**Background**

Schools, clubs and hobbyists who enter robot sumo contests want a ready-built autonomous robot for the 500 g mini class. It is a small wheeled machine that finds its rival and pushes it out of the ring without remote control. We sell through robot shops and at contests. Buyers run it hard, change worn parts at the ringside and enter again.

**Goals**

- Find a rival in front or at the sides, at up to 700 mm, turning if need be.
- Leave a rival no gap to get under at the front, and carry up to 5 N of it there while pushing.
- Reach at least 0.8 m/s, running free at nominal voltage.
- Keep the wheels turning when grip gives out, even with the rival's weight aboard.
- Keep driving with its front lifted 15 mm.
- See the ring's border and stop before driving off.
- Push for nine minutes, or three bouts, on one charge.
- Let the user change the battery with one hand tool, and worn parts at the ringside.

**Constraints**

- Class gauge: 100 × 100 mm, any height; 500 g ready to run.
- Ring: 770 mm across, black, with a white border 25 mm wide; indoors.
- Supply: 11.1 V nominal, to suit buyers' chargers.
- It takes the usual 38 kHz infrared start module, with a three-way plug of 2.54 mm pitch. A stop signal must cut the drive.
- A ramming rival counts as 50 N on the front. A jammed wheel must not burn out its drive.
- 200 a year, at no more than €130 each to make, with battery.
- We have a general workshop for machining, sheet metal, printing and electronics, and regular suppliers of castings, mouldings, extrusions, stampings, springs, rubber, plating, paint and circuit boards.

# The design

**What wins inside 100 × 100 and 500 g**

Push is limited by grip, and grip by weight on the tyres. So I want to come close to 500 g, with the mass low and much of it at the driven axle. Positions below are x from the middle, y back from the front edge and z up from the floor, in millimetres.

The load cases are 50 N on the front from a ram, 5 N of rival on the front edge, and a stalled wheel.

**Two wheels at the back, an edge on the floor**

Four driven wheels would put all the weight on rubber. But two more gearmotors add 52 g before their wheels, and two 33 mm wheels in line take 66 of the 100 mm length. Two wheels at the rear leave the front for a ramp whose edge rests on the floor. The price is that about 30% of the weight, by my estimate, presses on that edge.

The motors lie end to end across the robot. With the gearbox's face at x 41.5 and its bush 0.5 proud, a 20 mm wheel outside it would make the robot 2 × 62 = 124 mm wide. So the hub is a cup that reaches back over the gearbox, and the width over the hubs is 99 mm. The tread's middle then lies 2 mm inside the gearbox's face, so the gearbox's own bushes can carry the wheel. That saves separate bearings, which helps the cost.

**Torque against grip**

A 16 mm gearmotor of 30:1 gives 550 rpm at 11.1 V. On a 33 mm tyre that is 0.95 m/s.

For the worst grip I put the robot's 4.8 N and the rival's 5 N all on the tyres, with friction at 1.5. That takes 14.7 N × 0.0165 m = 0.24 N m, or 0.12 N m a wheel. The motor is rated at 0.10 and stalls at 0.29 N m, so the wheels slip first, slightly above the rating for a short while.

The tyres are soft silicone, stretched over turned steel hubs. Steel is chosen because every gram there bears on the tyres. Eight ribs in flutes carry the torque, and a bead in a groove stops the tyre from walking off. An M4 set screw bears on the shaft's flat.

Each motor can has two flats, and sits in a slit aluminium clamp that also leads its heat into the base.

**A steel floor**

The base is 2 mm mild steel, about 90 g, and 1 mm off the floor. In aluminium it would weigh 31 g and give away 59 g of grip at the lowest place in the robot. It is laser cut, countersunk from below and powder coated.

Beside the rear end of the battery opening only two strips 5.5 mm wide remain. From the stall torque of both wheels they see at most 2 × 290 N mm / 7.3 mm³ = 79 MPa, against a yield of 235.

The base ends 6 mm behind the axle. It then touches the floor only when the robot has tipped 14°, with the front edge about 20 mm up.

**The edge that gets under**

The blade is hard stainless strip, 99.8 × 25 × 0.4, at 30°. A screw head 1.55 mm deep cannot sink into 0.4 mm, and a proud head would catch the rival. So the blade is taped to a milled steel seat. A low boss locates it with 0.2 mm of play a side, and it is stuck down with the robot on a flat plate, so that the whole edge touches. A worn blade peels off. Ground sharp, it would cut the hand that peels it or lifts the robot, so both long edges are rounded to a radius of 0.13 mm and the cut ends are deburred. Whether that spares the skin, and whether a rival still finds no gap, is to be tested before release.

**Taking a ram**

The cover is 1.2 mm steel at 50°, laser cut with three windows for the sensors. Above them a lip turns up to 48 mm high and shields the electronics. It also stiffens the cover: lip and slope together form a shallow angle of about 18 mm³. A ram of 50 N in mid-span gives 50 × 91 / 4 = 1,140 N mm, or about 63 MPa, against a yield of at least 140.

The two tongues between the windows could bend inward, so printed props stand behind them.

**Printed inside, no moulds**

Side walls, deck, sensor carrier, sensor cases and hatch are printed in PETG. An injection mould at some €5,000 would add €25 to each robot of the first year, for one piece alone. Printing lets one piece do several jobs, provided that each has a flat face to stand on and ramps in place of overhangs. Brass inserts take the screws.

**Eyes**

Five bought infrared sensors look ahead, 30° to each side, and straight out through the walls. Their range can be set from 400 to 800 mm.

Two small reflective boards look at the floor 13.3 mm behind the edge. When they meet the border head-on, the blade's corners are still 10 mm inside the rim. The robot tips off when its centre of mass, some 58 mm behind the edge, passes the rim, so it has about 68 mm to stop in. From 0.95 m/s, with friction at a cautious 1 and 70% of the weight on the tyres, it needs 0.95² / (2 × 0.7 × 9.81) = 66 mm. That leaves no time to react. From 0.8 m/s it needs 47 mm.

**Stacking battery, tyres and controller**

The 450 mAh pack lies across the robot ahead of the motors. At 2 A of pushing it lasts 0.45 / 2 × 60 = 13.5 minutes, or 10.8 if a fifth is left in it.

The controller is 92 × 36 and has to lie over both battery and tyres. A level deck that clears the tyres by 0.7 mm would need its underside at 34 mm everywhere. Tilted 12°, it keeps that gap and starts 5 mm lower over the battery.

The controller has two MOSFET bridges of 3 A, 6 A peak, for motors that take 2.5 A at stall. A resettable fuse guards each motor. The start module's run signal enables both bridges directly, so a stop or a lost plug cuts the drive whatever the program does.

**Wires**

Power leads drop behind the controller through three slots in the deck. Sensor leads rise behind the lip and cross the controller's front edge to their terminals. The start module's lead runs under the controller, and its receiver looks up from a post behind the lip.

**Assembly and the ringside**

Carrier, front sensors and edge boards go on the base first, then blade seat, clamps, motors and wheels. Walls, deck, controller and cover follow, then the battery, and the blade last.

To change the pack, the user pulls its plug from behind, where 39 mm is free between the motor clamps, and undoes two hatch screws below. Tyres are meant to roll off by hand, once wheel and motor are drawn out.

**Check against the brief**

- Gauge: met on paper, 99.8 wide and 99.84 long with the blade at the front of its play. That leaves 0.16 mm, so each robot is gauged.
- Mass: met on paper at 493 g. The margin is 7 g and the prints are nearly solid, so each robot is weighed.
- Speed: met, 0.95 m/s against 0.8.
- Wheels slip before stall: met for a short push, 0.12 against 0.29 N m. Each motor then draws about 2.5 × 0.12 / 0.29 = 1.0 A, close to what its fuse holds, and is a fifth over its rated torque. So a long push at that grip needs a gearmotor rated for at least 0.13 N m, with a fuse to suit, and is to be tested.
- Front lifted: met, about 20 mm against 15.
- Rival found at 700 mm: within the sensors' range, but there are blind sectors between the five beams and behind. To be tested with the search program.
- Border: missed at top speed. So the program must hold the motors to 74% drive while it searches, which on a full pack of 12.6 V gives 0.95 × 12.6 / 11.1 × 0.74 = 0.80 m/s; to be tested. A charge that misses the rival needs the same limit, matched to the pack's voltage, which the controller must then measure, so that 0.8 m/s is still reached at 11.1 V. In reverse it is missed too, since no sensor looks at the floor behind. Before release, two more edge boards must do so, on the controller's two free sensor terminals; their place, the way for their leads and the reverse speed that they allow have to be worked out, and their weight comes out of the 7 g. The model still lacks these boards.
- No gap at the front: depends on setting the blade on a flat plate, and on its rounded edge; to be tested.
- 5 N on the edge: met, since the floor supports it; halfway to the seat, a 10 mm width of blade sees only 5 × 6 / 4 / 0.27 = 28 MPa, against a yield of over 500.
- 50 N ram: the cover holds by the sum above; the blade on its tape, and the prints and inserts behind the cover, are to be tested.
- Jammed wheel: the fuse should open within 10 s; that, and whether the motor bears 2.5 A so long, is to be tested.
- Nine minutes of pushing: met for the charge by calculation, 10.8; at the worst grip it also waits for the stronger gearmotors.
- 11.1 V supply: met, with a three-cell pack and its balance plug.
- Start module: met, with a three-pin header of 2.54 mm pitch, and a stop cuts both bridges.
- Battery with one tool: met, one hex key.
- Worn parts: the blade peels off by hand, but a new one needs a flat surface. The tyres can't be counted on to roll off in place, since their ribs must climb about 1.1 mm over the hub with only 0.7 mm free under the deck. The user must first loosen the motor's clamp from below and draw wheel and motor out sideways; whether the leads allow that, and the tyre then rolls off, is to be tested.
- Cost: not costed, so €130 isn't shown; parts, work and battery must be priced at 200 a year before release. Printing, bent sheet, and wheels on the gearbox's bushes serve it.

design.py (build123d, millimetres) builds the pieces and their assembly, and ends with product, the parts list, where each made piece names the folder of its shop programs. Its other words: bodies: what moves as one, the first standing still; joins: how the copies of a body hold; joints: a tree, each at 0 in the pose drawn; stops: copies that meet at the end of a range; rolls: how it runs on the floor; cables: drawn only; order: each copy with the way it comes from, and how far; show: about six seconds of the product at work; along: threaded on before the wire is fixed; carries: the load of its use; yearly: how many are made in a year; spec: the ratings, loads, sizes and flows of such a product; drives: what moves each axis. Part 1 of 2:

FILE: design.py
"""Mini sumo robot, 500 g class: a steel wedge on two silicone tyres. The blade's edge lies on the floor along x at y = 0."""
from math import cos, radians, sin, tan

from build123d import *


def step(point, angle, length):
    """The point (y, z) that lies length further on, at angle above the level."""
    return point[0] + length * cos(radians(angle)), point[1] + length * sin(radians(angle))


def both(*points):
    """Each point on the left and on the right."""
    return [(side * x, *rest) for x, *rest in points for side in SIDES]


SIDES = (-1, 1)
UP = (Align.CENTER, Align.CENTER, Align.MIN)
DOWN = (Align.CENTER, Align.CENTER, Align.MAX)
OVER = (180, 0, 0)
ABOVE, BELOW, LEFT, RIGHT = (0, 0, 1), (0, 0, -1), (-1, 0, 0), (1, 0, 0)

# Body
WIDTH = 97
LENGTH = 99.5  # the blade's rounded edge adds 0.16 in front
FLOOR_GAP = 1
BASE_T = 2
BASE_Z = FLOOR_GAP + BASE_T
PLAY = 0.2  # a side, between a print and what it locates
LEAD_IN = 0.4

# Screws: M2.5, into knurled brass heat-set inserts where they meet a print
M25, M25_PITCH, M25_CLEAR = 2.5, 0.45, 2.9
M2, M2_PITCH, M2_CLEAR = 2, 0.4, 2.4
SINK_D = 5.6  # ISO 10642 head
INSERT_D, INSERT_L = 3.5, 4  # over the knurls
INSERT_BORE, INSERT_HOLE = 3.2, 5  # its hole is 0.3 under the knurls, which melt into the wall
BOSS = 7  # across, round an insert
FLANGE_D, FLANGE_T, DOME_D, DOME_H = 6.2, 0.6, 4.5, 1.7

# Blade and its seat
BLADE_W, BLADE_L, BLADE_T = 99.8, 25, 0.4
BLADE_ANGLE, BEVEL = 30, 25
BLUNT_R = 0.13  # of the blade's long edges, to spare the hand
BLUNT_REACH = BLUNT_R * (1 + tan(radians(BLADE_ANGLE / 2)))  # ahead of y = 0, with the rounded edge on the floor
BLADE_HOLE, BLADE_HOLE_AT, BLADE_PITCH, BLADE_SLOT = 5.8, 12.2, 26, (6.2, 5.6)
BLADE_BACK = step((0, 0), BLADE_ANGLE, BLADE_L)
BLADE_MID = step((0, 0), BLADE_ANGLE, BLADE_HOLE_AT)
SEAT_FRONT, SEAT_BACK = 6, 18.5
PILOT_D, PILOT_H = 5.4, 0.3  # the boss in the blade's middle hole backs the tape; its play lets the edge be set on the floor
SEAT_SINK_D, SEAT_SINK_ANGLE = 6, 140  # the countersinks under the blade's outer holes; shallow, to leave the screws their thread
SEAT_SINK = SEAT_SINK_D / 2 / tan(radians(SEAT_SINK_ANGLE / 2))
SEAT_INNER = both((BLADE_PITCH, 11))
SEAT_OUTER = both((44, 15))

# Cover; its sizes run up the slope from the blade's back edge
COVER_T, BEND_R = 1.2, 2
COVER_ANGLE, LIP_ANGLE, STRIP_ANGLE = 50, 80, 25
COVER_FOOT = step(BLADE_BACK, 0, 0.5)
COVER_TUCK = 4  # under the blade
KNEE_AT, SLIT_AT, SLIT_W = 28.5, 27.3, 1
LIP_W, LIP_L, STRIP_L, CORNER_R = 82.6, 14, 18, 1
WINDOW_FROM, WINDOW_TO = -0.5, 12.8
WINDOW_W, WINDOW_PITCH, WINDOW_LEAN = 20.4, 31, 2.1
COVER_SCREW_X, LOW_SCREW_AT, TOP_SCREW_AT = 45.5, 6.8, 6.6
KNEE = step(COVER_FOOT, COVER_ANGLE, KNEE_AT)

# Side walls
WALL_TOP, WALL_CORNER = 45.5, 63.5
WALL_T, WALL_THICK, FOOT_T = 2.2, 7, 8  # beside the controller, under the cover, on the base
THICK_BACK, SHELF_Z = 52, 22.5
CHANNEL, CHANNEL_RIM = (33.5, 42), 3.5  # from and to, and what stays under the cover: a way for the edge sensor's wires
WALL_SCREW_X, WALL_SCREW_Y = 43.5, 27
TIES = [(60, 26), (95.8, 34)]  # (y, z) of the screws into the deck
INSIDE = WIDTH / 2 - WALL_T

# Wheels
TYRE_D, TYRE_W, TYRE_R = 33, 19, 0.8  # as moulded, 30 Shore A
TYRE_STRETCH, TYRE_GROWTH = 0.8, 0.3  # of the bore over the hub, and what that adds to the radius
BEAD_W, GROOVE_W, GROOVE_DEEP = 2.4, 3, 0.7  # a bead in the hub's groove keeps the tyre from walking off
HUB_D, HUB_W, HUB_WEB, HUB_CUP, HUB_EDGE = 24, 20, 7, 18.5, 0.5
FLUTES, FLUTE_D, FLUTE_DEEP, FLUTE_L = 8, 4, 1.3, 10.5  # the tyre's ribs lie in these and carry the torque: 0.3 MPa at stall
FLUTE_R = HUB_D / 2 - FLUTE_DEEP + FLUTE_D / 2
WEB_HOLE, WEB_HOLE_R, WEB_HOLES = 3, 6.5, 4
WEB_HOLE_SPOTS = [step((0, 0), (k + 0.5) * 360 / WEB_HOLES, WEB_HOLE_R) for k in range(WEB_HOLES)]
SET_Z, BORE_EDGE = HUB_W - HUB_WEB / 2, 0.3
SET_D, SET_L, SET_DRILL = 4, 8, 3.3
SET_TAPPED, SET_DRILLED = 12.5, 14  # from the rim
TRACK = 79
AXLE_Y, AXLE_Z = LENGTH - TYRE_D / 2 - TYRE_GROWTH, TYRE_D / 2
ARCH_R, SKIRT_Z = TYRE_D / 2 + TYRE_GROWTH + 0.9, 28

# Gearmotors, 16 mm with a flatted can, and their clamps
GEARBOX_D, GEARBOX_L, BUSH_D, BUSH_H = 16, 13, 6, 0.5
CAN_D, CAN_FLATS, CAN_L = 15.5, 12, 24
SHAFT_D, SHAFT_FLAT, SHAFT_L = 3, 2.5, 8
TAG_APART, TAG_L = 7, 2
MOTOR_X = TRACK / 2 + HUB_W / 2 - SHAFT_L  # the gearbox's face
CAN_CORNER, CAN_PLAY = 2, 0.05  # its play a side, in the open clamp
TAIL = MOTOR_X - GEARBOX_L  # half the width between the wheels
CLAMP_L, CLAMP_FRONT, CLAMP_BACK, CLAMP_TOP = 9, -8.5, 12, 10.5  # from the motor's axis
CLAMP_HEEL, CLAMP_EAR, CLAMP_SLIT, CLAMP_CORNERS = 5, -9, 3, (4, 1)  # the ears overhang the heel, so that a key reaches their screw from below
PINCH_Y, PINCH_L, CLAMP_FEET = 9, 16, (-4.8, 2)
CLAMP_X = TAIL - CLAMP_L / 2
CLAMP_HOLES = both(*[(CLAMP_X, AXLE_Y + y) for y in CLAMP_FEET])
BASE_END = AXLE_Y + 6  # the tyres keep the floor until the edge is lifted 20
BASE_SHOULDER = 71  # where the base narrows between the tyres

# Opponent sensors
CASE_W, CASE_H, CASE_R = 17.5, 10.5, 0.8
CASE_L, CASE_SOLID = 10, 8
EYE_D, EYE_APART, EYE_Z = 3.5, 8.6, 7.4
EYES = both((EYE_APART / 2, EYE_Z))
TRIM_D, TRIM_AT = 2.8, (1.8, 2.7)
MODULE = (15, 1, 8)
CASE_SCREW = (-4, 4.8)
SENSOR_Z, SENSOR_Y = 9, 34.5
DIAGONAL, DIAGONAL_TURN = (24.5, 38), 30  # far enough forward for the outer eye's beam to clear its window
FLANK_Y = 53
PAD_PITCH = 2  # of the sensors' wires
FRONT_SENSORS = [Location((0, SENSOR_Y, SENSOR_Z)), *[Location((side * DIAGONAL[0], DIAGONAL[1], SENSOR_Z), side * DIAGONAL_TURN) for side in SIDES]]
FLANK_SENSORS = [Location((side * (WALL_SCREW_X + CASE_SCREW[1]), FLANK_Y, SENSOR_Z), side * 90) for side in SIDES]
SENSORS = FRONT_SENSORS + FLANK_SENSORS
SENSOR_HOLES = [tuple((at * Pos(*CASE_SCREW)).position)[:2] for at in SENSORS]
WALL_HOLES = both((WALL_SCREW_X, WALL_SCREW_Y)) + [(-x, y) for x, y in SENSOR_HOLES[3:]]

# Edge sensors and the carrier
EDGE_BOARD, EDGE_R, EDGE_AT = (7.6, 14.6, 1), 1, (36, 18.6)
EDGE_EYE_Y = -5.3  # 13.3 behind the blade's edge, which is still 10 inside the rim when the ring's 25 wide border is seen
EDGE_HOLE, EDGE_HOLE_Y, EDGE_PADS_Y, WIRE_HOLE = 2.2, 2.2, 5.8, 0.8
EDGE_WINDOW = (6.4, 5)
EDGE_Z = BASE_Z + 1
EDGE_HOLES = both((EDGE_AT[0], EDGE_AT[1] + EDGE_HOLE_Y))
NOOK_W, NOOK_FRONT, NOOK_H, NOOK_R = 9, 11, 2.3, 1.5  # under the blade seat, for the boards' front ends
CARRIER_FRONT, CARRIER_BACK, CARRIER_T, FENCE_T, FENCE_Z = 21.5, 64, 2, 1.2, 13
PROP_X, PROP_W, PROP_BACK = 15, 5, 33  # behind the tongues between the cover's windows
BREAST = (28, 4, 17)  # the wall that takes the battery's weight in a collision

# Battery; it goes in from below, through a hatch in the base
BATTERY, BATTERY_PLAY, BATTERY_Y = (45, 21, 24), 0.5, 61.2
BAY, BAY_WALL = (BATTERY[0] + 2 * BATTERY_PLAY, BATTERY[1] + 2 * BATTERY_PLAY), 1.6
BAY_FRONT, BAY_BACK = BATTERY_Y - BAY[1] / 2, BATTERY_Y + BAY[1] / 2
BAY_GATE, BAY_NOTCH = 12, (6, 2.5)  # the way for its plug, and for its leads past the base
HATCH_EAR, HATCH_HOLES = 9, both((27.5, 59.5))
PAD_T, PAD_SQUEEZE = 2, 0.7  # soft open-cell foam, about 8 N
BATTERY_Z = BASE_Z + PAD_T - PAD_SQUEEZE
BATTERY_TOP = BATTERY_Z + BATTERY[2]
POWER_PLUG, POWER_NOSE, POWER_PLUG_Z = (10.2, 5.2, 10), 4, 26  # XT30: each half, how deep they mate, and where they meet

# Start module; on a post behind the lip, with its receiver open to the sky
START_BOARD, START_EYE, START_LENS = (9, 1, 14), (6.8, 3, 2), 2.2
START_SEAT = 1.5  # sunk in the post, out of the way of a micro-USB plug's 10.6 x 8.5 grip
START_AT = (-9.5, BAY_FRONT - START_SEAT, 29.6)  # the foot of its board, on a whole layer of the print

# Controller; places on it are measured from its middle
BOARD_SIZE, BOARD_R, BOARD_TILT = (92, 36, 1.6), 1, 12
BOARD = Location((0, 73.4, 36.5), (BOARD_TILT, 0, 0))
BOARD_TOP = BOARD * Pos(0, 0, BOARD_SIZE[2])
BOARD_HOLE, BOARD_HOLES = 2.7, both((34, 1.5), (34, -14.5))
POWER = dict(poles=2, pitch=5.08, deep=7.6, high=10, top=5.8, mouth=3.6, screw=3.8, pin=1)
DOVETAIL = (0.6, 1.2, 5.5)  # on a power terminal's end, for a further block
SIGNAL = dict(poles=3, pitch=2.54, deep=6.2, high=6.6, top=3.2, mouth=2.9, screw=2.1, pin=0.8)
PIN_L, PIN_PLAY = 3.5, 0.3
POWER_Y, MOTOR_TERMINAL_X, ROW_X, ROW_BACK, ROW_BLOCKS = 13.5, 23.5, 42.5, 12, 4
BATTERY_TERMINAL = Location((0, POWER_Y, 0), 180)
MOTOR_TERMINALS = [Location((side * MOTOR_TERMINAL_X, POWER_Y, 0), 180) for side in SIDES]
ROWS = {side: [Location((side * ROW_X, ROW_BACK - k * SIGNAL["poles"] * SIGNAL["pitch"], 0), -side * 90) for k in range(ROW_BLOCKS)] for side in SIDES}
MIDDLE_TERMINAL = Location((0, -14.4, 0))
SIGNAL_TERMINALS = [*ROWS[-1], *ROWS[1], MIDDLE_TERMINAL]
BULK_CAN, BULK_AT = (10, 10.2), Location((-2.4, 3.9, 0))
RAIL_CAN, RAIL_AT = (6.3, 7.7), Location((11.6, 7, 0))
CHOKE, CHOKE_AT = (6, 4.8), Location((10.4, 14.2, 0))
SWITCH, SWITCH_PITCH, SWITCH_HOLE, SWITCH_AT = (8.5, 3.7, 3.5), 2.5, 0.9, Location((-11, 12.5, 0), 90)
LEVER, LEVER_TRAVEL = (2, 1.5, 3), 2
DIP, DIP_PITCH, DIP_AT = (5.4, 5.4, 2.3), 1.27, Location((34.7, 13.5, 0))  # lower than the wires of the terminal beside it
DIP_SLOT, DIP_SLIDER = (0.7, 2.4, 0.6), 1
HEADER_PITCH, HEADER_PIN, HEADER_OUT, HEADER_TAIL, HEADER_HOLE, HEADER_AT = 2.54, 0.64, 6, 3, 1, Location((-34.6, 16.4, 0))  # behind the last pole of the row
START_PLUG, PLUG_COLLAR, CONTACT, PLUG_WINDOW = (7.7, 2.6, 14.5), (8.4, 3.2, 4.6), 1.7, (4.6, 8.5)
START_PLUG_AT = BOARD_TOP * HEADER_AT * Pos(0, 0, HEADER_PITCH)

# Balance plug: JST XH, four ways. It is loose behind the lip, held only by its leads.
XH, XH_PITCH, XH_FLANGE = (11, 4.1, 7.8), 2.5, (13, 0.8)
XH_AT = Location((23.7, 46.5, 48.1), (0, -43, 0))

# Deck with the rear wall
DECK_T, STANDOFF, RAIL_W, RIB_W, RIB_X = 1.6, 2.4, 2, 8, 14
REST_X, REST_BACK, STILT = 4.5, -4, 4
REAR_T, REAR_TOP = 2, 41
REAR_Y = LENGTH - REAR_T
DECK_INSERTS = [Location((side * INSIDE, *tie), (0, side * 90, 0)) for tie in TIES for side in SIDES]
WIRE_Y = 94.8  # where the leads drop behind the controller
WIRE_SLOTS, WIRE_SLOT_W = (-MOTOR_TERMINAL_X, 0, MOTOR_TERMINAL_X), 8

# Wires
THIN, RIBBON, THICK = 1.1, 1.3, 1.5  # sensors and plugs, edge sensors, power (22 AWG, silicone)
LANE_X, LANE_Y, LANE_STEP, LANE_FRONT = 35.4, -12.6, 1.35, -24  # the sensors' wires side by side on the controller
LOOM_Z, LEAD_Z, LOW_LEAD_Z = 24, 30.2, 9.5
START_LANE, START_STEP = [(-30.8, 23.6), (-29.2, 18.4), (-29.2, 10), (-8.2, -8), (-8.2, -18)], 1.8  # between controller and deck
EDGE_LOOPS = {  # behind the outer windows: under the diagonal sensors' beams, then up outside them
    -1: [(-39.2, 26, 10.5), (-39.4, 33, 12.3), (-39.2, 37, 14.5), (-36.8, 39.5, 18.5), (-35, 41, 23)],
    1: [(37.2, 25.3, 11.4), (38.9, 33.5, 12.5), (42, 37.5, 14.8), (42, 38.2, 21.5), (38.5, 41, 26)]}


def in_row(count, pitch):
    return [(k - (count - 1) / 2) * pitch for k in range(count)]


def pins(at, count, pitch):
    """(x, y) on the controller of a part's row of pins."""
    return [tuple((at * Pos(x, 0)).position)[:2] for x in in_row(count, pitch)]


def from_below(holes, z=FLOOR_GAP):
    return [Location((x, y, z), OVER) for x, y in holes]


def under_cover(point, angle):
    return step(point, angle - 90, COVER_T)


def slope_z(y, depth):
    """The height at y of the plane that lies depth under the face of the cover's slope."""
    return COVER_FOOT[1] + (y - COVER_FOOT[0]) * tan(radians(COVER_ANGLE)) - depth / cos(radians(COVER_ANGLE))


def on_slope(point, angle, x=0):
    return Location((x, *point), (angle, 0, 0))


COVER_SCREW_SEATS = [(step(COVER_FOOT, COVER_ANGLE, LOW_SCREW_AT), COVER_ANGLE), (step(KNEE, STRIP_ANGLE, TOP_SCREW_AT), STRIP_ANGLE)]
BASE_SUNK = SEAT_INNER + SEAT_OUTER + SENSOR_HOLES + WALL_HOLES + CLAMP_HOLES


def blade_holes():
    with BuildSketch() as holes:
        with Locations((0, BLADE_HOLE_AT)):
            Circle(BLADE_HOLE / 2)
        with Locations(*both((BLADE_PITCH, BLADE_HOLE_AT))):
            SlotOverall(*BLADE_SLOT)
    return holes.sketch


def make_blade():
    run = BLADE_T / tan(radians(BEVEL))
    tip = BLUNT_R * (1 / tan(radians(BEVEL / 2)) - tan(radians(BLADE_ANGLE / 2)))  # added before rounding, so that the edge still meets the floor
    with BuildPart() as blade:
        with BuildSketch(Plane.YZ) as section:  # ground along both edges, then rounded
            Polygon((-tip, 0), (BLADE_L + tip, 0), (BLADE_L + tip - run, BLADE_T), (run - tip, BLADE_T), align=None)
            fillet(section.vertices().group_by(Axis.Y)[0], BLUNT_R)
        extrude(amount=BLADE_W / 2, both=True)
        extrude(blade_holes(), amount=BLADE_T, mode=Mode.SUBTRACT)
    return blade.part


def make_blade_seat():
    rise = tan(radians(BLADE_ANGLE))
    with BuildPart() as seat:
        with BuildSketch(Plane.YZ):
            Polygon((SEAT_FRONT, BASE_Z), (SEAT_BACK, BASE_Z), (SEAT_BACK, SEAT_BACK * rise), (SEAT_FRONT, SEAT_FRONT * rise), align=None)
        extrude(amount=WIDTH / 2, both=True)
        with Locations(on_slope(BLADE_MID, BLADE_ANGLE)):
            Cylinder(PILOT_D / 2, PILOT_H, align=UP)
        with Locations(*SEAT_INNER, *SEAT_OUTER):  # tapped M2.5
            Cylinder(M25 / 2, SEAT_BACK, align=UP, mode=Mode.SUBTRACT)
        with Locations(*[on_slope(BLADE_MID, BLADE_ANGLE, x) for x, _ in SEAT_INNER]):
            Cone(0, SEAT_SINK_D / 2, SEAT_SINK, align=DOWN, mode=Mode.SUBTRACT)
        with BuildSketch(Plane.XY.offset(BASE_Z)):  # nooks for the edge sensors
            with Locations(*both((EDGE_AT[0], NOOK_FRONT))):
                RectangleRounded(NOOK_W, SEAT_BACK, NOOK_R, align=(Align.CENTER, Align.MIN))
        extrude(amount=NOOK_H, mode=Mode.SUBTRACT)
    return seat.part


def hatch_outline(play=0):
    with BuildSketch() as outline:
        with Locations((0, BATTERY_Y)):
            RectangleRounded(BAY[0] - 2 * play, BAY[1] - 2 * play, CORNER_R)
        with Locations((0, HATCH_HOLES[0][1])):
            SlotCenterToCenter(2 * HATCH_HOLES[1][0], HATCH_EAR - 2 * play)
    return outline.sketch


def base_outline():
    """The base as the laser cuts it."""
    half = [(WIDTH / 2, SEAT_FRONT), (WIDTH / 2, AXLE_Y - ARCH_R), (TAIL, BASE_SHOULDER), (TAIL, BASE_END)]
    with BuildSketch() as outline:
        Polygon(*half, *[(-x, y) for x, y in reversed(half)], align=None)
        fillet(outline.vertices().filter_by(lambda v: v.Y > SEAT_FRONT + 1), CORNER_R)
        with Locations(*both((EDGE_AT[0], EDGE_AT[1] + EDGE_EYE_Y))):  # the edge sensors look through these
            RectangleRounded(*EDGE_WINDOW, CORNER_R, mode=Mode.SUBTRACT)
        add(hatch_outline(), mode=Mode.SUBTRACT)
        with Locations((0, BAY_BACK)):  # a fingernail lifts the hatch here
            RectangleRounded(BAY_NOTCH[0], 2 * BAY_NOTCH[1], CORNER_R, mode=Mode.SUBTRACT)
    return outline.sketch


def make_base():
    with BuildPart() as base:
        extrude(Plane.XY.offset(FLOOR_GAP) * base_outline(), amount=BASE_T, dir=(0, 0, 1))
        with Locations(*from_below(BASE_SUNK)):
            CounterSinkHole(M25_CLEAR / 2, SINK_D / 2, counter_sink_angle=90)
        with Locations(*EDGE_HOLES):  # tapped M2
            Hole(M2 / 2)
    return base.part


def make_hatch():
    """It lies flush in the base, and carries the battery on its pad."""
    with BuildPart() as hatch:
        extrude(Plane.XY.offset(FLOOR_GAP) * hatch_outline(PLAY), amount=BASE_T, dir=(0, 0, 1))
        chamfer(hatch.faces().sort_by(Axis.Z)[-1].edges(), LEAD_IN)
        with Locations(*from_below(HATCH_HOLES)):
            CounterSinkHole(M25_CLEAR / 2, SINK_D / 2, counter_sink_angle=90)
    return hatch.part


def bend_start(turn):
    """Where the cover leaves its slope for a bend of that many degrees, upward if positive."""
    return KNEE_AT - (BEND_R + COVER_T * (turn < 0)) * tan(radians(abs(turn) / 2))


def cover_leg(turn, length):
    """The section of the lip or a strip, from the end of the slits on."""
    way, start = (1 if turn > 0 else -1), bend_start(turn)
    centre = (start, COVER_T / 2 + way * (BEND_R + COVER_T / 2))
    with BuildSketch() as section:
        with BuildLine():
            ends = []
            for radius in (BEND_R, BEND_R + COVER_T):
                arc = [step(centre, part * turn - way * 90, radius) for part in (0, 0.5, 1)]
                ends.append(((SLIT_AT, arc[0][1]), step(arc[2], turn, length - (KNEE_AT - start))))
                Line(ends[-1][0], arc[0])
                ThreePointArc(*arc)
                Line(arc[2], ends[-1][1])
            for inner, outer in zip(*ends):
                Line(inner, outer)
        make_face()
    return section.sketch


def cover_windows():
    half = WINDOW_W / 2
    with BuildSketch() as windows:
        Polygon((-half, WINDOW_FROM), (half, WINDOW_FROM), (half - WINDOW_LEAN, WINDOW_TO), (WINDOW_LEAN - half, WINDOW_TO), align=None)
        for side in SIDES:
            low, high = side * WINDOW_PITCH, side * (WINDOW_PITCH - WINDOW_LEAN)
            Polygon((low - half, WINDOW_FROM), (low + half, WINDOW_FROM), (high + half, WINDOW_TO), (high - half, WINDOW_TO), align=None)
    return windows.sketch


def make_cover():
    """The slope lies in the xy plane, with its outer face up."""
    strip_turn, strip_w = STRIP_ANGLE - COVER_ANGLE, (WIDTH - LIP_W) / 2 - SLIT_W
    strip = on_slope((KNEE_AT, COVER_T), strip_turn)
    with BuildPart() as cover:
        with BuildSketch():
            with Locations((0, -COVER_TUCK)):
                Rectangle(WIDTH, COVER_TUCK + SLIT_AT, align=(Align.CENTER, Align.MIN))
            add(cover_windows(), mode=Mode.SUBTRACT)
        extrude(amount=COVER_T)
        extrude(Plane.YZ * cover_leg(LIP_ANGLE - COVER_ANGLE, LIP_L), amount=LIP_W / 2, both=True)
        for side in SIDES:
            extrude(Plane.YZ.offset(side * (WIDTH - strip_w) / 2) * cover_leg(strip_turn, STRIP_L), amount=strip_w / 2, both=True)
        fillet(cover.edges().filter_by(Axis((0, 0, 0), Plane(strip).z_dir)).group_by(Axis.Y)[-1], CORNER_R)
        with Locations(*both((COVER_SCREW_X, LOW_SCREW_AT, COVER_T)), *[strip * Pos(side * COVER_SCREW_X, TOP_SCREW_AT) for side in SIDES]):
            Hole(M25_CLEAR / 2, COVER_T)
    return cover.part


def make_right_wall():
    outside = Plane.YZ.offset(WIDTH / 2)
    low, nose = under_cover(COVER_FOOT, COVER_ANGLE), (SEAT_BACK, slope_z(SEAT_BACK, COVER_T))
    knee = step(low, COVER_ANGLE, KNEE_AT - COVER_T * tan(radians(COVER_ANGLE - STRIP_ANGLE) / 2))
    tip = under_cover(step(KNEE, STRIP_ANGLE, STRIP_L + PLAY), STRIP_ANGLE)
    arch = AXLE_Y - ARCH_R
    with BuildSketch() as side:
        Polygon((SEAT_BACK, BASE_Z), (arch, BASE_Z), (arch, AXLE_Z), (AXLE_Y, SKIRT_Z), (LENGTH, SKIRT_Z), (LENGTH, WALL_TOP), (WALL_CORNER, WALL_TOP), tip, knee, nose, align=None)
        fillet(side.vertices().sort_by_distance((*knee, 0))[0], BEND_R + COVER_T)
        fillet(side.vertices().sort_by_distance((LENGTH, WALL_TOP, 0))[0], CORNER_R)
        with Locations((AXLE_Y, AXLE_Z)):
            Circle(ARCH_R, mode=Mode.SUBTRACT)
    with BuildSketch() as thick:  # carries the cover and the deck's front lug
        Polygon((0, 0), (arch, 0), (arch, SHELF_Z), (THICK_BACK, SHELF_Z), (THICK_BACK, WALL_TOP), (0, WALL_TOP), align=None)
        add(side.sketch, mode=Mode.INTERSECT)
        Polygon(*[(y, BASE_Z) for y in CHANNEL], *[(y, slope_z(y, COVER_T + CHANNEL_RIM)) for y in reversed(CHANNEL)], align=None, mode=Mode.SUBTRACT)
        fillet(thick.vertices().sort_by_distance((CHANNEL[1], slope_z(CHANNEL[1], COVER_T + CHANNEL_RIM), 0))[0], BEND_R)
    with BuildSketch() as foot:
        Rectangle(arch, SENSOR_Z, align=Align.MIN)
        add(side.sketch, mode=Mode.INTERSECT)
    with BuildPart() as wall:
        for sketch, depth in ((side, WALL_T), (thick, WALL_THICK), (foot, FOOT_T)):
            extrude(outside * sketch.sketch, amount=depth, dir=(-1, 0, 0))
        with Locations((WIDTH / 2, FLANK_Y, SENSOR_Z)):  # window for the flank sensor
            Box(2 * FOOT_T, CASE_W + 2 * PLAY, CASE_H + PLAY, align=UP, mode=Mode.SUBTRACT)
        with Locations(*[on_slope(under_cover(at, angle), angle, COVER_SCREW_X) for at, angle in COVER_SCREW_SEATS], Location((WALL_SCREW_X, WALL_SCREW_Y, BASE_Z), OVER)):
            Cylinder(INSERT_BORE / 2, INSERT_HOLE, align=DOWN, mode=Mode.SUBTRACT)
        with Locations(*[(WALL_SCREW_X, y, BASE_Z) for _, y in SENSOR_HOLES[3:]]):  # one takes an insert, the other the sensor's screw
            Cylinder(INSERT_BORE / 2, SENSOR_Z - BASE_Z, align=UP, mode=Mode.SUBTRACT)
        with Locations(*[outside.location * Pos(*tie) for tie in TIES]):
            CounterSinkHole(M25_CLEAR / 2, SINK_D / 2, WALL_T, counter_sink_angle=90)
    return wall.part


def make_left_wall():
    with BuildPart() as wall:
        add(make_right_wall())
        mirror(about=Plane.YZ, mode=Mode.REPLACE)
    return wall.part


def below_board(y, depth):
    """(y, z) in the robot of a place under the controller."""
    return tuple((BOARD * Pos(0, y, -depth)).position)[1:]


def make_deck():
    """Deck and rear wall in one. It is printed standing on the wall, so all that stands out has a ramp toward the rear."""
    front, under = -BOARD_SIZE[1] / 2, STANDOFF + DECK_T
    top_edge, low_edge = below_board(front, STANDOFF), below_board(front, under)
    level = lambda edge, y: (y, edge[1] + (y - edge[0]) * tan(radians(BOARD_TILT)))
    ramp = lambda y, z: level(low_edge, y + (level(low_edge, y)[1] - z) / (1 - tan(radians(BOARD_TILT))))
    lug_back, pack_back, clamp_top = TIES[0][0] + BOSS / 2, BATTERY_Y + BATTERY[1] / 4, AXLE_Z + CLAMP_TOP
    with BuildPart() as deck:
        with Locations((0, LENGTH, SKIRT_Z)):  # rear wall; under it, finger and thumb reach the battery's plug between the wheels
            Box(2 * INSIDE, REAR_T, REAR_TOP - SKIRT_Z, align=(Align.CENTER, Align.MAX, Align.MIN))
        with BuildSketch(Plane.YZ):
            Polygon(low_edge, level(low_edge, REAR_Y), level(top_edge, REAR_Y), top_edge, align=None)
        extrude(amount=INSIDE, both=True)
        for side in SIDES:
            with BuildSketch(Plane.YZ.offset(side * (INSIDE - BOSS / 2))):  # lugs for the side walls
                Polygon(low_edge, (low_edge[0], SHELF_Z), (lug_back, SHELF_Z), ramp(lug_back, SHELF_Z), align=None)
                with Locations(TIES[1]):
                    Rectangle(BOSS, BOSS)
                with Locations((AXLE_Y, AXLE_Z)):
                    Circle(ARCH_R, mode=Mode.SUBTRACT)
            extrude(amount=BOSS / 2, both=True)
            with BuildSketch(Plane.YZ.offset(side * RIB_X)):  # ribs that hold the battery down
                Polygon(low_edge, (low_edge[0], BATTERY_TOP), (pack_back, BATTERY_TOP), ramp(pack_back, BATTERY_TOP), align=None)
            extrude(amount=RIB_W / 2, both=True)
            with BuildSketch(Plane.YZ.offset(side * CLAMP_X)):  # stilts that stand on the motor clamps
                Polygon(level(low_edge, AXLE_Y - STILT), (AXLE_Y - STILT, clamp_top), (AXLE_Y, clamp_top), ramp(AXLE_Y, clamp_top), align=None)
            extrude(amount=STILT / 2, both=True)
            with BuildSketch(Plane.YZ.offset(side * (INSIDE - RAIL_W / 2))):  # rails under the terminal rows
                Polygon(top_edge, below_board(STANDOFF - front, STANDOFF), below_board(-front, 0), below_board(front, 0), align=None)
            extrude(amount=RAIL_W / 2, both=True)
            with BuildSketch(Plane.YZ.offset(side * REST_X)):  # rests under the buttons and the USB socket
                Polygon(top_edge, below_board(REST_BACK + STANDOFF, STANDOFF), below_board(REST_BACK, 0), below_board(front, 0), align=None)
            extrude(amount=RAIL_W / 2, both=True)
        for x, y in BOARD_HOLES:
            with BuildSketch(Plane.YZ.offset(x)):
                Polygon(below_board(y - BOSS / 2, STANDOFF), below_board(y + BOSS / 2 + STANDOFF, STANDOFF), below_board(y + BOSS / 2, 0), below_board(y - BOSS / 2, 0), align=None)
            extrude(amount=BOSS / 2, both=True)
        with BuildSketch(Plane.YZ):  # holder for the battery's socket, which butts against the deck
            mouth = WIRE_Y - POWER_PLUG[1] / 2
            Polygon((mouth, SKIRT_Z), (REAR_Y, SKIRT_Z), level(low_edge, REAR_Y), level(low_edge, mouth), align=None)
        extrude(amount=POWER_PLUG[0] / 2 + REAR_T, both=True)
        with Locations((0, REAR_Y, POWER_PLUG_Z)):
            Box(POWER_PLUG[0] + PLAY, 2 * POWER_PLUG[1], POWER_PLUG[2], align=(Align.CENTER, Align.MAX, Align.MIN), mode=Mode.SUBTRACT)
        with BuildSketch(Plane.XY.offset(REAR_TOP)):  # ways for the leads, gabled to print
            for x in WIRE_SLOTS:
                left, right, eaves = x - WIRE_SLOT_W / 2, x + WIRE_SLOT_W / 2, 2 * WIRE_Y - REAR_Y + 1
                Polygon((left, eaves), (x, eaves - WIRE_SLOT_W / 2), (right, eaves), (right, REAR_Y), (left, REAR_Y), align=None)
        extrude(amount=-BOSS, mode=Mode.SUBTRACT)
        with Locations(*[BOARD * Pos(hole) for hole in BOARD_HOLES], *DECK_INSERTS):
            Cylinder(INSERT_BORE / 2, INSERT_HOLE, align=DOWN, mode=Mode.SUBTRACT)
    return deck.part


def make_carrier():
    half, floor = WIDTH / 2 - FOOT_T - PLAY, Plane.XY.offset(BASE_Z)
    spots = [Location((at.position.X, at.position.Y, 0), at.orientation) * Pos(0, CASE_L / 2) for at in FRONT_SENSORS]
    with BuildPart() as carrier:
        with BuildSketch(floor):
            Polygon((-half, CARRIER_FRONT), (half, CARRIER_FRONT), (half, CARRIER_BACK), (-half, CARRIER_BACK), align=None)
        extrude(amount=CARRIER_T)
        with BuildSketch(floor):  # a plinth with two fences for each sensor, the battery's bay, and bosses for the hatch
            with Locations(*spots):
                Rectangle(CASE_W + 2 * (PLAY + FENCE_T), CASE_L)
            with Locations((0, BATTERY_Y)):
                Rectangle(BAY[0] + 2 * BAY_WALL, BAY[1] + 2 * BAY_WALL)
            with Locations(*HATCH_HOLES):
                Circle(BOSS / 2)
        extrude(amount=FENCE_Z - BASE_Z)
        with BuildSketch(Plane.XY.offset(SENSOR_Z)):
            with Locations(*spots):
                Rectangle(CASE_W + 2 * PLAY, CASE_L + 2 * PLAY)
            with Locations((0, BAY_FRONT)):
                Rectangle(BAY[0] + 2 * BAY_WALL, BAY_WALL, align=(Align.CENTER, Align.MAX))
        extrude(amount=CASE_H, mode=Mode.SUBTRACT)
        for side in SIDES:
            with BuildSketch(Plane.YZ.offset(side * PROP_X)):
                Polygon((CARRIER_FRONT, BASE_Z), (PROP_BACK, BASE_Z), *[(y, slope_z(y, COVER_T)) for y in (PROP_BACK, CARRIER_FRONT)], align=None)
            extrude(amount=PROP_W / 2, both=True)
        with Locations((0, BAY_FRONT, BASE_Z)):
            Box(*BREAST, align=(Align.CENTER, Align.MAX, Align.MIN))
            with Locations((START_AT[0], 0)):  # post for the start module
                Box(START_BOARD[0], BREAST[1], START_AT[2] + START_BOARD[2] - PLAY - BASE_Z, align=(Align.CENTER, Align.MAX, Align.MIN))
        with Locations(START_AT):  # and its seat
            Box(START_BOARD[0], START_SEAT, START_BOARD[2], align=(Align.CENTER, Align.MIN, Align.MIN), mode=Mode.SUBTRACT)
        with Locations(*both((EDGE_AT[0], SEAT_BACK + PLAY, BASE_Z))):  # ledges for the edge sensors
            Box(EDGE_BOARD[0], EDGE_BOARD[1] / 2, EDGE_Z - BASE_Z, align=(Align.CENTER, Align.MIN, Align.MIN))
        with BuildSketch(Plane.XY.offset(EDGE_Z)):  # their pockets, open to the side
            with Locations(*both(EDGE_AT, (half, EDGE_AT[1]))):
                Rectangle(EDGE_BOARD[0] + 2 * PLAY, EDGE_BOARD[1] + 2 * PLAY)
        extrude(amount=CARRIER_T, mode=Mode.SUBTRACT)
        with BuildSketch(floor):
            with Locations((0, BATTERY_Y)):
                RectangleRounded(*BAY, CORNER_R)
            with Locations((0, BAY_BACK)):
                Rectangle(BAY_GATE, 4 * BAY_WALL)
            with Locations(*both((EDGE_AT[0], EDGE_AT[1] + EDGE_PADS_Y))):  # room for the solder joints
                Rectangle(3 * PAD_PITCH, PAD_PITCH)
            with Locations(*EDGE_HOLES):
                Circle(M2_CLEAR / 2)
            with Locations(*SENSOR_HOLES[:3]):
                Circle(M25_CLEAR / 2)
        extrude(amount=FENCE_Z, mode=Mode.SUBTRACT)
        with Locations(*from_below(HATCH_HOLES, BASE_Z)):
            Cylinder(INSERT_BORE / 2, INSERT_HOLE, align=DOWN, mode=Mode.SUBTRACT)
    return carrier.part


def make_sensor_case():
    """Its face lies in the xz plane and looks toward -y."""
    with BuildPart() as case:
        with BuildSketch(Plane.XZ):
            RectangleRounded(CASE_W, CASE_H, CASE_R, align=(Align.CENTER, Align.MIN))
            with Locations(*EYES):
                Circle(EYE_D / 2, mode=Mode.SUBTRACT)
            with Locations(TRIM_AT):
                Circle(TRIM_D / 2, mode=Mode.SUBTRACT)
        extrude(amount=-CASE_L)
        chamfer(case.faces().sort_by(Axis.Y)[0].edges(), PLAY)
        with Locations((0, CASE_SOLID, CASE_H / 2)):  # pocket for the module
            Box(MODULE[0] + 2 * PLAY, CASE_L, MODULE[2] + 2 * PLAY, align=(Align.CENTER, Align.MIN, Align.CENTER), mode=Mode.SUBTRACT)
        with Locations((0, CASE_SOLID, CASE_H)):  # notch for its wires
            Box(3 * PAD_PITCH, CASE_L, CASE_H / 2, align=(Align.CENTER, Align.MIN, Align.CENTER), mode=Mode.SUBTRACT)
        with Locations(CASE_SCREW):
            Cylinder(INSERT_BORE / 2, INSERT_HOLE - PLAY, align=UP, mode=Mode.SUBTRACT)
    return case.part


def make_sensor_module():
    """Emitter, receiver and range trimmer on a small board; placed like its case."""
    lens, trimmer = EYE_D - 2 * PLAY, TRIM_D - 2 * PLAY
    with BuildPart() as module:
        with Locations((0, CASE_SOLID, CASE_H / 2)):
            Box(*MODULE, align=(Align.CENTER, Align.MIN, Align.CENTER))
        with BuildSketch(Plane.XZ.offset(-CASE_SOLID)):
            with Locations(*EYES):
                Circle(lens / 2)
        extrude(amount=CASE_SOLID - 1)
        fillet(module.edges().group_by(Axis.Y)[0], lens / 2 - PLAY)
        with BuildSketch(Plane.XZ.offset(-CASE_SOLID)):
            with Locations(TRIM_AT):
                Circle(trimmer / 2)
        extrude(amount=CASE_SOLID - 1)
        with Locations((0, CASE_SOLID + MODULE[1], CASE_H / 3)):  # its chip
            Box(5, 1, 3, align=(Align.CENTER, Align.MIN, Align.CENTER))
    return module.part


def can_section(play=0):
    with BuildSketch() as section:
        Circle(CAN_D / 2 + play)
        Rectangle(CAN_FLATS + 2 * play, 2 * CAN_D, mode=Mode.INTERSECT)
        fillet(section.vertices(), CAN_CORNER + play)
    return section.sketch


def clamp_section():
    """The clamp before it is bored, slit and undercut; the motor's axis runs through the origin."""
    foot = BASE_Z - AXLE_Z
    with BuildSketch() as section:
        Polygon((CLAMP_FRONT, foot), (CLAMP_BACK, foot), (CLAMP_BACK, CLAMP_TOP), (CLAMP_FRONT, CLAMP_TOP), align=None)
        for y, radius in zip((CLAMP_FRONT, CLAMP_BACK), CLAMP_CORNERS):
            fillet(section.vertices().sort_by_distance((y, CLAMP_TOP, 0))[0], radius)
    return section.sketch


def make_motor_clamp():
    """A slit collar, which also leads the motor's heat into the base. It squeezes the can's round sides; the flats take the torque, and the gearbox butts against its end."""
    with BuildPart() as clamp:
        with BuildSketch(Plane.YZ):
            add(clamp_section())
            add(can_section(CAN_PLAY), mode=Mode.SUBTRACT)
            Rectangle(CLAMP_BACK, CLAMP_SLIT, align=(Align.MIN, Align.CENTER), mode=Mode.SUBTRACT)
            with Locations((CLAMP_HEEL, CLAMP_EAR)):
                RectangleRounded(CLAMP_BACK, CLAMP_BACK, CLAMP_SLIT / 2, align=(Align.MIN, Align.MAX), mode=Mode.SUBTRACT)
        extrude(amount=CLAMP_L / 2, both=True)
        with Locations((0, PINCH_Y, 0)):
            Cylinder(M25_CLEAR / 2, CLAMP_TOP, align=DOWN, mode=Mode.SUBTRACT)
            Cylinder(M25 / 2, CLAMP_TOP, align=UP, mode=Mode.SUBTRACT)  # tapped M2.5
        with Locations(*[(0, y, 0) for y in CLAMP_FEET]):  # tapped M2.5
            Cylinder(M25 / 2, AXLE_Z, align=DOWN, mode=Mode.SUBTRACT)
    return clamp.part


def make_gearmotor():
    """The gearbox's face lies on z = 0 and the shaft points to +z; the can's flats look along y."""
    end = -GEARBOX_L - CAN_L
    with BuildPart() as motor:
        Cylinder(GEARBOX_D / 2, GEARBOX_L, align=DOWN)
        Cylinder(BUSH_D / 2, BUSH_H, align=UP)
        extrude(Location((0, 0, -GEARBOX_L), 90) * can_section(), amount=CAN_L, dir=(0, 0, -1))
        with Locations((0, 0, end)):
            Cylinder(2.2, 1, align=DOWN)  # rear bearing
            with GridLocations(1, TAG_APART, 1, 2):
                Box(1.6, 0.4, TAG_L, align=DOWN)
        Hole(SHAFT_D / 2 + 0.02, GEARBOX_L / 2)
    return motor.part


def make_gearmotor_shaft():
    with BuildPart() as shaft:
        with Locations((0, 0, SHAFT_L)):
            Cylinder(SHAFT_D / 2 - 0.01, SHAFT_L + GEARBOX_L / 2, align=DOWN)
        chamfer(shaft.edges().sort_by(Axis.Z)[-1], 0.3)
        with Locations((SHAFT_FLAT - SHAFT_D / 2, 0, SHAFT_L - HUB_WEB)):
            Box(SHAFT_D, SHAFT_D, SHAFT_L, align=(Align.MIN, Align.CENTER, Align.MIN), mode=Mode.SUBTRACT)
    return shaft.part


def make_hub():
    """A cup that reaches back over the gearbox; its mouth lies on z = 0."""
    floor = HUB_W - HUB_WEB
    with BuildPart() as hub:
        with BuildSketch(Plane.XZ) as section:
            Polygon((HUB_CUP / 2, 0), (HUB_D / 2, 0), (HUB_D / 2, HUB_W), (SHAFT_D / 2, HUB_W), (SHAFT_D / 2, floor), (HUB_CUP / 2, floor), align=None)
            chamfer(section.vertices().group_by(Axis.X)[-1] + section.vertices().group_by(Axis.Y)[0].sort_by(Axis.X)[:1], HUB_EDGE)
            chamfer(section.vertices().group_by(Axis.X)[0].sort_by(Axis.Y)[0], BORE_EDGE)
            with Locations((HUB_D / 2, HUB_W / 2)):
                Rectangle(2 * GROOVE_DEEP, GROOVE_W, mode=Mode.SUBTRACT)
        revolve(axis=Axis.Z)
        with PolarLocations(FLUTE_R, FLUTES):
            Cylinder(FLUTE_D / 2, FLUTE_L, align=UP, mode=Mode.SUBTRACT)
        with Locations(*WEB_HOLE_SPOTS):
            Hole(WEB_HOLE / 2)
        with Locations(Location((HUB_D / 2, 0, SET_Z), (0, 90, 0))):  # tapped M4
            Cylinder(SET_D / 2, SET_TAPPED, align=DOWN, mode=Mode.SUBTRACT)
            Cylinder(SET_DRILL / 2, SET_DRILLED, align=DOWN, mode=Mode.SUBTRACT)
    return hub.part


def make_tyre():
    """A sleeve, moulded smaller than the hub that it is stretched over."""
    with BuildPart() as tyre:
        Cylinder(TYRE_D / 2, TYRE_W)
        fillet(tyre.edges().filter_by(GeomType.CIRCLE), TYRE_R)
        Hole((HUB_D - TYRE_STRETCH) / 2)
        Cylinder(HUB_D / 2, BEAD_W)
        Hole((HUB_D - TYRE_STRETCH) / 2 - GROOVE_DEEP)
        with PolarLocations(FLUTE_R - TYRE_STRETCH / 2, FLUTES):  # ribs
            Cylinder(FLUTE_D / 2 - PLAY, TYRE_W / 2, align=DOWN)
    return tyre.part


def make_battery():
    with BuildPart() as pack:
        Box(*BATTERY, align=UP)
        fillet(pack.edges(), 1.5)
    return pack.part


def make_battery_pad():
    with BuildPart() as pad:
        with BuildSketch():
            RectangleRounded(BATTERY[0] - 1, BATTERY[1] - 1, CORNER_R)
        extrude(amount=PAD_T)
    return pad.part


def make_power_plug(male):
    """One half of an XT30 pair, from the joint at z = 0 upward. Its cut corners key it."""
    nose = (POWER_PLUG[0] - 1.4, POWER_PLUG[1] - 1.4)
    with BuildPart() as plug:
        Box(*POWER_PLUG, align=UP)
        chamfer(plug.edges().filter_by(Axis.Z).group_by(Axis.X)[0], 1)
        with BuildSketch() as key:
            Rectangle(*nose)
            chamfer(key.vertices().group_by(Axis.X)[0], 1)
        extrude(amount=-POWER_NOSE if male else POWER_NOSE, mode=Mode.ADD if male else Mode.SUBTRACT)
    return plug.part


def make_start_module():
    """Its board stands on z = 0 with its back in the xz plane; the receiver on its top edge looks up."""
    with BuildPart() as module:
        Box(*START_BOARD, align=(Align.CENTER, Align.MIN, Align.MIN))
        with Locations((0, START_BOARD[1] / 2, START_BOARD[2])):
            Box(*START_EYE, align=UP)
            with Locations((0, 0, START_EYE[2])), GridLocations(START_EYE[0] / 2, 1, 2, 1):
                Sphere(START_LENS / 2)
    return module.part


def make_edge_board():
    """Its parts stand on top; it is fitted face down."""
    with BuildPart() as board:
        with BuildSketch():
            RectangleRounded(*EDGE_BOARD[:2], EDGE_R)
            with Locations((0, EDGE_HOLE_Y)):
                Circle(EDGE_HOLE / 2, mode=Mode.SUBTRACT)
            with Locations(*[(x, EDGE_PADS_Y) for x in in_row(3, PAD_PITCH)]):
                Circle(WIRE_HOLE / 2, mode=Mode.SUBTRACT)
        extrude(amount=EDGE_BOARD[2])
    return board.part


def make_controller():
    drills = [(BOARD_HOLE, BOARD_HOLES), (SWITCH_HOLE, pins(SWITCH_AT, 3, SWITCH_PITCH)), (HEADER_HOLE, pins(HEADER_AT, 3, HEADER_PITCH))]
    for kind, places in ((POWER, [BATTERY_TERMINAL, *MOTOR_TERMINALS]), (SIGNAL, SIGNAL_TERMINALS)):
        drills += [(kind["pin"] + PIN_PLAY, pins(at, kind["poles"], kind["pitch"])) for at in places]
    with BuildPart() as board:
        with BuildSketch():
            RectangleRounded(*BOARD_SIZE[:2], BOARD_R)
            for d, spots in drills:
                with Locations(*spots):
                    Circle(d / 2, mode=Mode.SUBTRACT)
        extrude(amount=BOARD_SIZE[2])
    return board.part


def make_terminal_clamps(poles, pitch, deep, high, top, mouth, screw, pin):
    """Cages, screws and pins of a terminal block that stands on z = 0; the wires enter from -y."""
    with BuildPart() as clamps:
        with GridLocations(pitch, 1, poles, 1):
            with Locations((0, 0, mouth)):
                Box(screw, deep * 0.6, screw + 0.6)
                Box(screw - 0.5, deep, screw - 0.4, mode=Mode.SUBTRACT)
            with Locations((0, 0, mouth + screw / 2)):
                Cylinder(screw / 2 - 0.1, high - mouth - screw / 2 - 1.5, align=UP)
            with Locations((0, 0, high - 1.5)):
                Box(screw, screw / 6, 1, mode=Mode.SUBTRACT)
            with Locations((0, 0, -PIN_L)):
                Cylinder(pin / 2, PIN_L + mouth - screw / 2, align=UP)
    return clamps.part


def make_terminal_housing(poles, pitch, deep, high, top, mouth, screw, pin, dovetail=None):
    shoulder = mouth + screw / 2 + 0.6
    with BuildPart() as housing:
        with BuildSketch(Plane.YZ):
            Polygon((-deep / 2, 0), (deep / 2, 0), (deep / 2, shoulder), (top / 2, high), (-top / 2, high), (-deep / 2, shoulder), align=None)
        extrude(amount=poles * pitch / 2, both=True)
        if dovetail:
            with Locations((-poles * pitch / 2, deep / 4, 0)):
                Box(*dovetail, align=(Align.MAX, Align.CENTER, Align.MIN))
        else:  # flutes between the poles
            with Locations((0, -top / 2, shoulder)), GridLocations(pitch, 1, poles + 1, 1):
                Box(pitch / 5, deep, high, align=(Align.CENTER, Align.MAX, Align.MIN), mode=Mode.SUBTRACT)
        with GridLocations(pitch, 1, poles, 1):
            with Locations((0, deep * 0.3, mouth)):  # room for the cage, open to the wire
                Box(screw, deep, screw + 0.6, align=(Align.CENTER, Align.MAX, Align.CENTER), mode=Mode.SUBTRACT)
            with Locations((0, deep / 2, mouth + screw / 2)):  # test window in the back
                Box(screw / 2, deep, screw / 2, mode=Mode.SUBTRACT)
            with Locations((0, 0, mouth)):
                Cylinder(screw / 2 - 0.05, high, align=UP, mode=Mode.SUBTRACT)
            Hole(pin / 2, mouth)
    return housing.part


def make_can(d, high):
    """A surface-mount electrolytic capacitor on its seat."""
    with BuildPart() as can:
        Cylinder(d / 2, high, align=UP)
        fillet(can.edges().sort_by(Axis.Z)[-1], 0.4)
        with BuildSketch() as seat:
            Rectangle(d + 0.3, d + 0.3)
            chamfer(seat.vertices().group_by(Axis.X)[0], d / 6)
        extrude(amount=1.5)
    return can.part


def make_choke():
    with BuildPart() as choke:
        Cylinder(CHOKE[0] / 2, CHOKE[1], align=UP)
        fillet(choke.edges().sort_by(Axis.Z)[-1], 0.4)
        Box(CHOKE[0], CHOKE[0], 1, align=UP)
    return choke.part


def make_switch_body():
    with BuildPart() as body:
        Box(*SWITCH, align=UP)
        with Locations((0, 0, SWITCH[2])):
            Box(LEVER[0] + LEVER_TRAVEL, LEVER[1] + 0.2, 1, align=DOWN, mode=Mode.SUBTRACT)
        with GridLocations(SWITCH_PITCH, 1, 3, 1):
            Box(0.6, 0.4, PIN_L, align=DOWN)
    return body.part


def make_switch_lever():
    with BuildPart() as lever:
        with Locations((-LEVER_TRAVEL / 2, 0, SWITCH[2] - 0.95)):
            Box(*LEVER[:2], LEVER[2] + 0.95, align=UP)
    return lever.part


def make_dip_body():
    with BuildPart() as body:
        Box(*DIP, align=UP)
        with GridLocations(DIP_PITCH, DIP[1], 3, 2):  # legs
            Box(0.4, 0.6, 1, align=UP)
        with Locations((0, 0, DIP[2])), GridLocations(DIP_PITCH, 1, 3, 1):
            Box(*DIP_SLOT, align=DOWN, mode=Mode.SUBTRACT)
    return body.part

def make_dip_sliders():
    with BuildPart() as sliders:
        with Locations(*[(x, way * (DIP_SLOT[1] - DIP_SLIDER) / 2, DIP[2]) for x, way in zip(in_row(3, DIP_PITCH), (-1, 1, -1))]):
            Box(DIP_SLOT[0], DIP_SLIDER, DIP_SLOT[2], align=DOWN)
    return sliders.part


def make_header_pin():
    with BuildPart() as pin:
        with Locations((0, 0, -HEADER_TAIL)):
            Box(HEADER_PIN, HEADER_PIN, HEADER_TAIL + HEADER_PITCH + HEADER_OUT, align=UP)
    return pin.part


def make_header_bar():
    with BuildPart() as bar:
        Box(3 * HEADER_PITCH, HEADER_PITCH, HEADER_PITCH, align=UP)
        with GridLocations(HEADER_PITCH, 1, 3, 1):
            add(make_header_pin(), mode=Mode.SUBTRACT)
    return bar.part


def make_start_plug():
    low, high = PLUG_WINDOW
    with BuildPart() as plug:
        Box(*START_PLUG, align=UP)
        with Locations((0, 0, START_PLUG[2])):
            Box(*PLUG_COLLAR, align=DOWN)
        with GridLocations(HEADER_PITCH, 1, 3, 1):
            Box(1, 1, 2, mode=Mode.SUBTRACT)
            with Locations((0, 0, 1)):
                Box(CONTACT, CONTACT, START_PLUG[2], align=UP, mode=Mode.SUBTRACT)
            with Locations((0, -START_PLUG[1] / 2, low)):  # the contacts latch in these windows
                Box(CONTACT, CONTACT, high - low, align=UP, mode=Mode.SUBTRACT)
                Box(CONTACT, 2 * PLAY, low, align=DOWN, mode=Mode.SUBTRACT)  # on sunk tongues
    return plug.part


def make_start_contact():
    with BuildPart() as contact:
        with Locations((0, 0, 1)):
            Box(CONTACT, CONTACT, sum(PLUG_WINDOW) / 2 - 0.5, align=UP)
            Box(HEADER_PIN, HEADER_PIN - 0.04, HEADER_OUT, align=UP, mode=Mode.SUBTRACT)  # springs on the pin
    return contact.part


def make_balance_plug():
    """The leads enter at z = 0; the contacts' windows look toward -y."""
    with BuildPart() as plug:
        Box(*XH, align=UP)
        Box(XH_FLANGE[0], XH[1], XH_FLANGE[1], align=UP)
        fillet(plug.edges().filter_by(Axis.Y).group_by(Axis.Z)[-1], 0.4)
        with GridLocations(XH_PITCH, 1, 4, 1):
            Box(CONTACT, XH[1] - 1, XH[2] - 0.8, align=UP, mode=Mode.SUBTRACT)
            with Locations((0, -XH[1] / 2, XH[2] - 2.4)):
                Box(1.3, 2, 2.6, mode=Mode.SUBTRACT)
            with Locations((0, 0, XH[2])):
                Box(0.9, 0.9, 2, mode=Mode.SUBTRACT)
    return plug.part


def make_balance_contacts():
    with BuildPart() as contacts:
        with Locations((0, 0, 2)), GridLocations(XH_PITCH, 1, 4, 1):
            Box(CONTACT, XH[1] - 1, XH[2] - 2.8, align=UP)
    return contacts.part


def cross_recess(top, span):
    with BuildPart() as recess:
        for turn in (0, 90):
            with BuildSketch(Plane.XZ.rotated((0, 0, turn))):
                Polygon((-span / 6, top - span / 2), (span / 6, top - span / 2), (span / 2, top), (-span / 2, top), align=None)
            extrude(amount=span / 9, both=True)
    return recess.part


def make_pan_screw(d, length, head, high, flange=False):
    with BuildPart() as screw:
        Cylinder(head / 2, high, align=UP)
        fillet(screw.edges().sort_by(Axis.Z)[-1], head / 4)
        if flange:
            Cylinder(FLANGE_D / 2, FLANGE_T, align=UP)
        Cylinder(d / 2, length, align=DOWN)
        chamfer(screw.edges().sort_by(Axis.Z)[0], d / 10)
        add(cross_recess(high, head * 0.65), mode=Mode.SUBTRACT)
    return screw.part


def make_sunk_screw(length):
    with BuildPart() as screw:
        Cylinder(M25 / 2, length, align=DOWN)
        chamfer(screw.edges().sort_by(Axis.Z)[0], M25 / 10)
        Cone(M25 / 2, SINK_D / 2, (SINK_D - M25) / 2, align=DOWN)
        with BuildSketch():
            RegularPolygon(0.75, 6, major_radius=False)
        extrude(amount=-1.1, mode=Mode.SUBTRACT)
    return screw.part


def make_cap_screw(length):
    with BuildPart() as screw:
        Cylinder(4.5 / 2, M25, align=UP)
        Cylinder(M25 / 2, length, align=DOWN)
        chamfer(screw.edges().sort_by(Axis.Z)[0], M25 / 10)
        with BuildSketch(Plane.XY.offset(M25)):
            RegularPolygon(1, 6, major_radius=False)
        extrude(amount=-1.3, mode=Mode.SUBTRACT)
    return screw.part


def make_set_screw():
    with BuildPart() as screw:
        Cylinder(SET_D / 2, SET_L, align=DOWN)
        chamfer(screw.edges().sort_by(Axis.Z)[0], 0.5)
        with BuildSketch():
            RegularPolygon(1, 6, major_radius=False)
        extrude(amount=-2.5, mode=Mode.SUBTRACT)
    return screw.part


def make_insert():
    """Its body; the knurls, which are sunk in the plastic round it, are left off"""
    with BuildPart() as insert:
        Cylinder(INSERT_BORE / 2, INSERT_L, align=DOWN)
        Hole(M25 / 2)
    return insert.part


MOTORS = [Location((side * MOTOR_X, AXLE_Y, AXLE_Z), (0, side * 90, 0)) for side in SIDES]
HUBS = [at * Pos(0, 0, SHAFT_L - HUB_W) for at in MOTORS]
CLAMPS = [Location((side * CLAMP_X, AXLE_Y, AXLE_Z)) for side in SIDES]
EDGE_BOARDS = [Location((x, y, EDGE_Z + EDGE_BOARD[2]), (0, 180, 0)) for x, y in both(EDGE_AT)]
START_MODULE = Location(START_AT)
POWER_JOINT = Location((0, WIRE_Y, POWER_PLUG_Z))
WALL_INSERTS = from_below(WALL_HOLES, BASE_Z) + [on_slope(under_cover(at, angle), angle, side * COVER_SCREW_X) for at, angle in COVER_SCREW_SEATS for side in SIDES]


def spot(place, *at):
    return (place * Pos(*at)).position


def wire(d, colour, *corners):
    """A wire along straight runs, with bends of more than three diameters' radius at the corners."""
    corners = [Vector(corner) for corner in corners]
    ways = [(b - a).normalized() for a, b in zip(corners, corners[1:])]
    points = [(corners[0], ways[0])]
    for corner, before, after in zip(corners[1:], ways, ways[1:]):
        reach = 3.2 * d * tan(radians(before.get_angle(after) / 2))
        points += [(corner - before * reach, before), (corner + after * reach, after)]
    points.append((corners[-1], ways[-1]))
    return {"d": d, "finish": f"{colour} plastic", "through": [["chassis", [round(v, 2) for v in at], [round(v, 3) for v in way]] for at, way in points]}


def sensor_way(side, block, k):
    """The last corners of wire k of a sensor: over the controller's front edge, along its own lane, and outward into its terminal."""
    clamp = spot(ROWS[side][block], in_row(3, SIGNAL["pitch"])[k], 0, SIGNAL["mouth"])
    lane = side * (LANE_X - LANE_STEP * (clamp.Y - LANE_Y) / SIGNAL["pitch"])
    return [spot(BOARD_TOP, lane, y, clamp.Z) for y in (LANE_FRONT, clamp.Y)] + [spot(BOARD_TOP, *clamp)]


def power_way(terminal, k):
    """The first corners of a power lead: out of its terminal and over the controller's rear edge."""
    clamp = spot(BOARD_TOP * terminal, in_row(2, POWER["pitch"])[k], 0, POWER["mouth"])
    return [clamp, Vector(clamp.X, WIRE_Y, clamp.Z + (WIRE_Y - clamp.Y) * tan(radians(BOARD_TILT)))]


def sensor_wires():
    wires = []
    for k, colour in enumerate(("black", "red", "white")):  # ground, 5 V, signal
        pads = [spot(at, (k - 1) * PAD_PITCH, CASE_SOLID + MODULE[1] + THIN / 2, EYE_Z + 1) for at in SENSORS]
        clamp = spot(MIDDLE_TERMINAL, in_row(3, SIGNAL["pitch"])[k], 0, SIGNAL["mouth"])
        wires.append(wire(THIN, colour, pads[0], (pads[0].X, pads[0].Y, LOOM_Z), spot(BOARD_TOP, clamp.X, LANE_FRONT, clamp.Z), spot(BOARD_TOP, *clamp)))
        for n, side in enumerate(SIDES):
            pad, way = pads[1 + n], sensor_way(side, 1, k)
            wires.append(wire(THIN, colour, pad, (pad.X, pad.Y, LOOM_Z), (way[0].X, way[0].Y, LOOM_Z + 7), *way))
            pad, way, high = pads[3 + n], sensor_way(side, 2, k), LOOM_Z + side * (k - 1) * LANE_STEP
            wires.append(wire(THIN, colour, pad, (pad.X, pad.Y, high), (way[0].X, way[0].Y, high + 4), *way))
            pad, way = spot(EDGE_BOARDS[n], (1 - k) * PAD_PITCH, EDGE_PADS_Y, 0), sensor_way(side, 3, k)
            loop = [(x + (k - 1) * LANE_STEP, y, z) for x, y, z in EDGE_LOOPS[side]]
            wires.append(wire(RIBBON, colour, pad, *loop, (way[0].X, XH_AT.position.Y, LOOM_Z + 6), *way))
    return wires


def power_wires():
    wires, back, high = [], BATTERY_Y + BATTERY[1] / 2, BATTERY_TOP - 3
    for k, colour in enumerate(("red", "black")):
        way = power_way(BATTERY_TERMINAL, k)
        x, close, drop = way[0].X, (0.5 - k) * (THICK + 0.2), back + 5
        wires.append(wire(THICK, colour, *way, (x, WIRE_Y, POWER_PLUG_Z + POWER_PLUG[2])))
        wires.append(wire(THICK, colour, (close, back, high), (close, drop, high), (close, drop, LOW_LEAD_Z), (x, WIRE_Y, LOW_LEAD_Z), (x, WIRE_Y, POWER_PLUG_Z - POWER_PLUG[2])))
        for side, terminal in zip(SIDES, MOTOR_TERMINALS):
            way = power_way(terminal, k)
            tag = (side * (TAIL - CAN_L - TAG_L / 2), AXLE_Y + side * (k - 0.5) * TAG_APART)
            wires.append(wire(THICK, colour, *way, (way[0].X, WIRE_Y, LEAD_Z), (*tag, LEAD_Z), (*tag, AXLE_Z + 0.8)))
    return wires
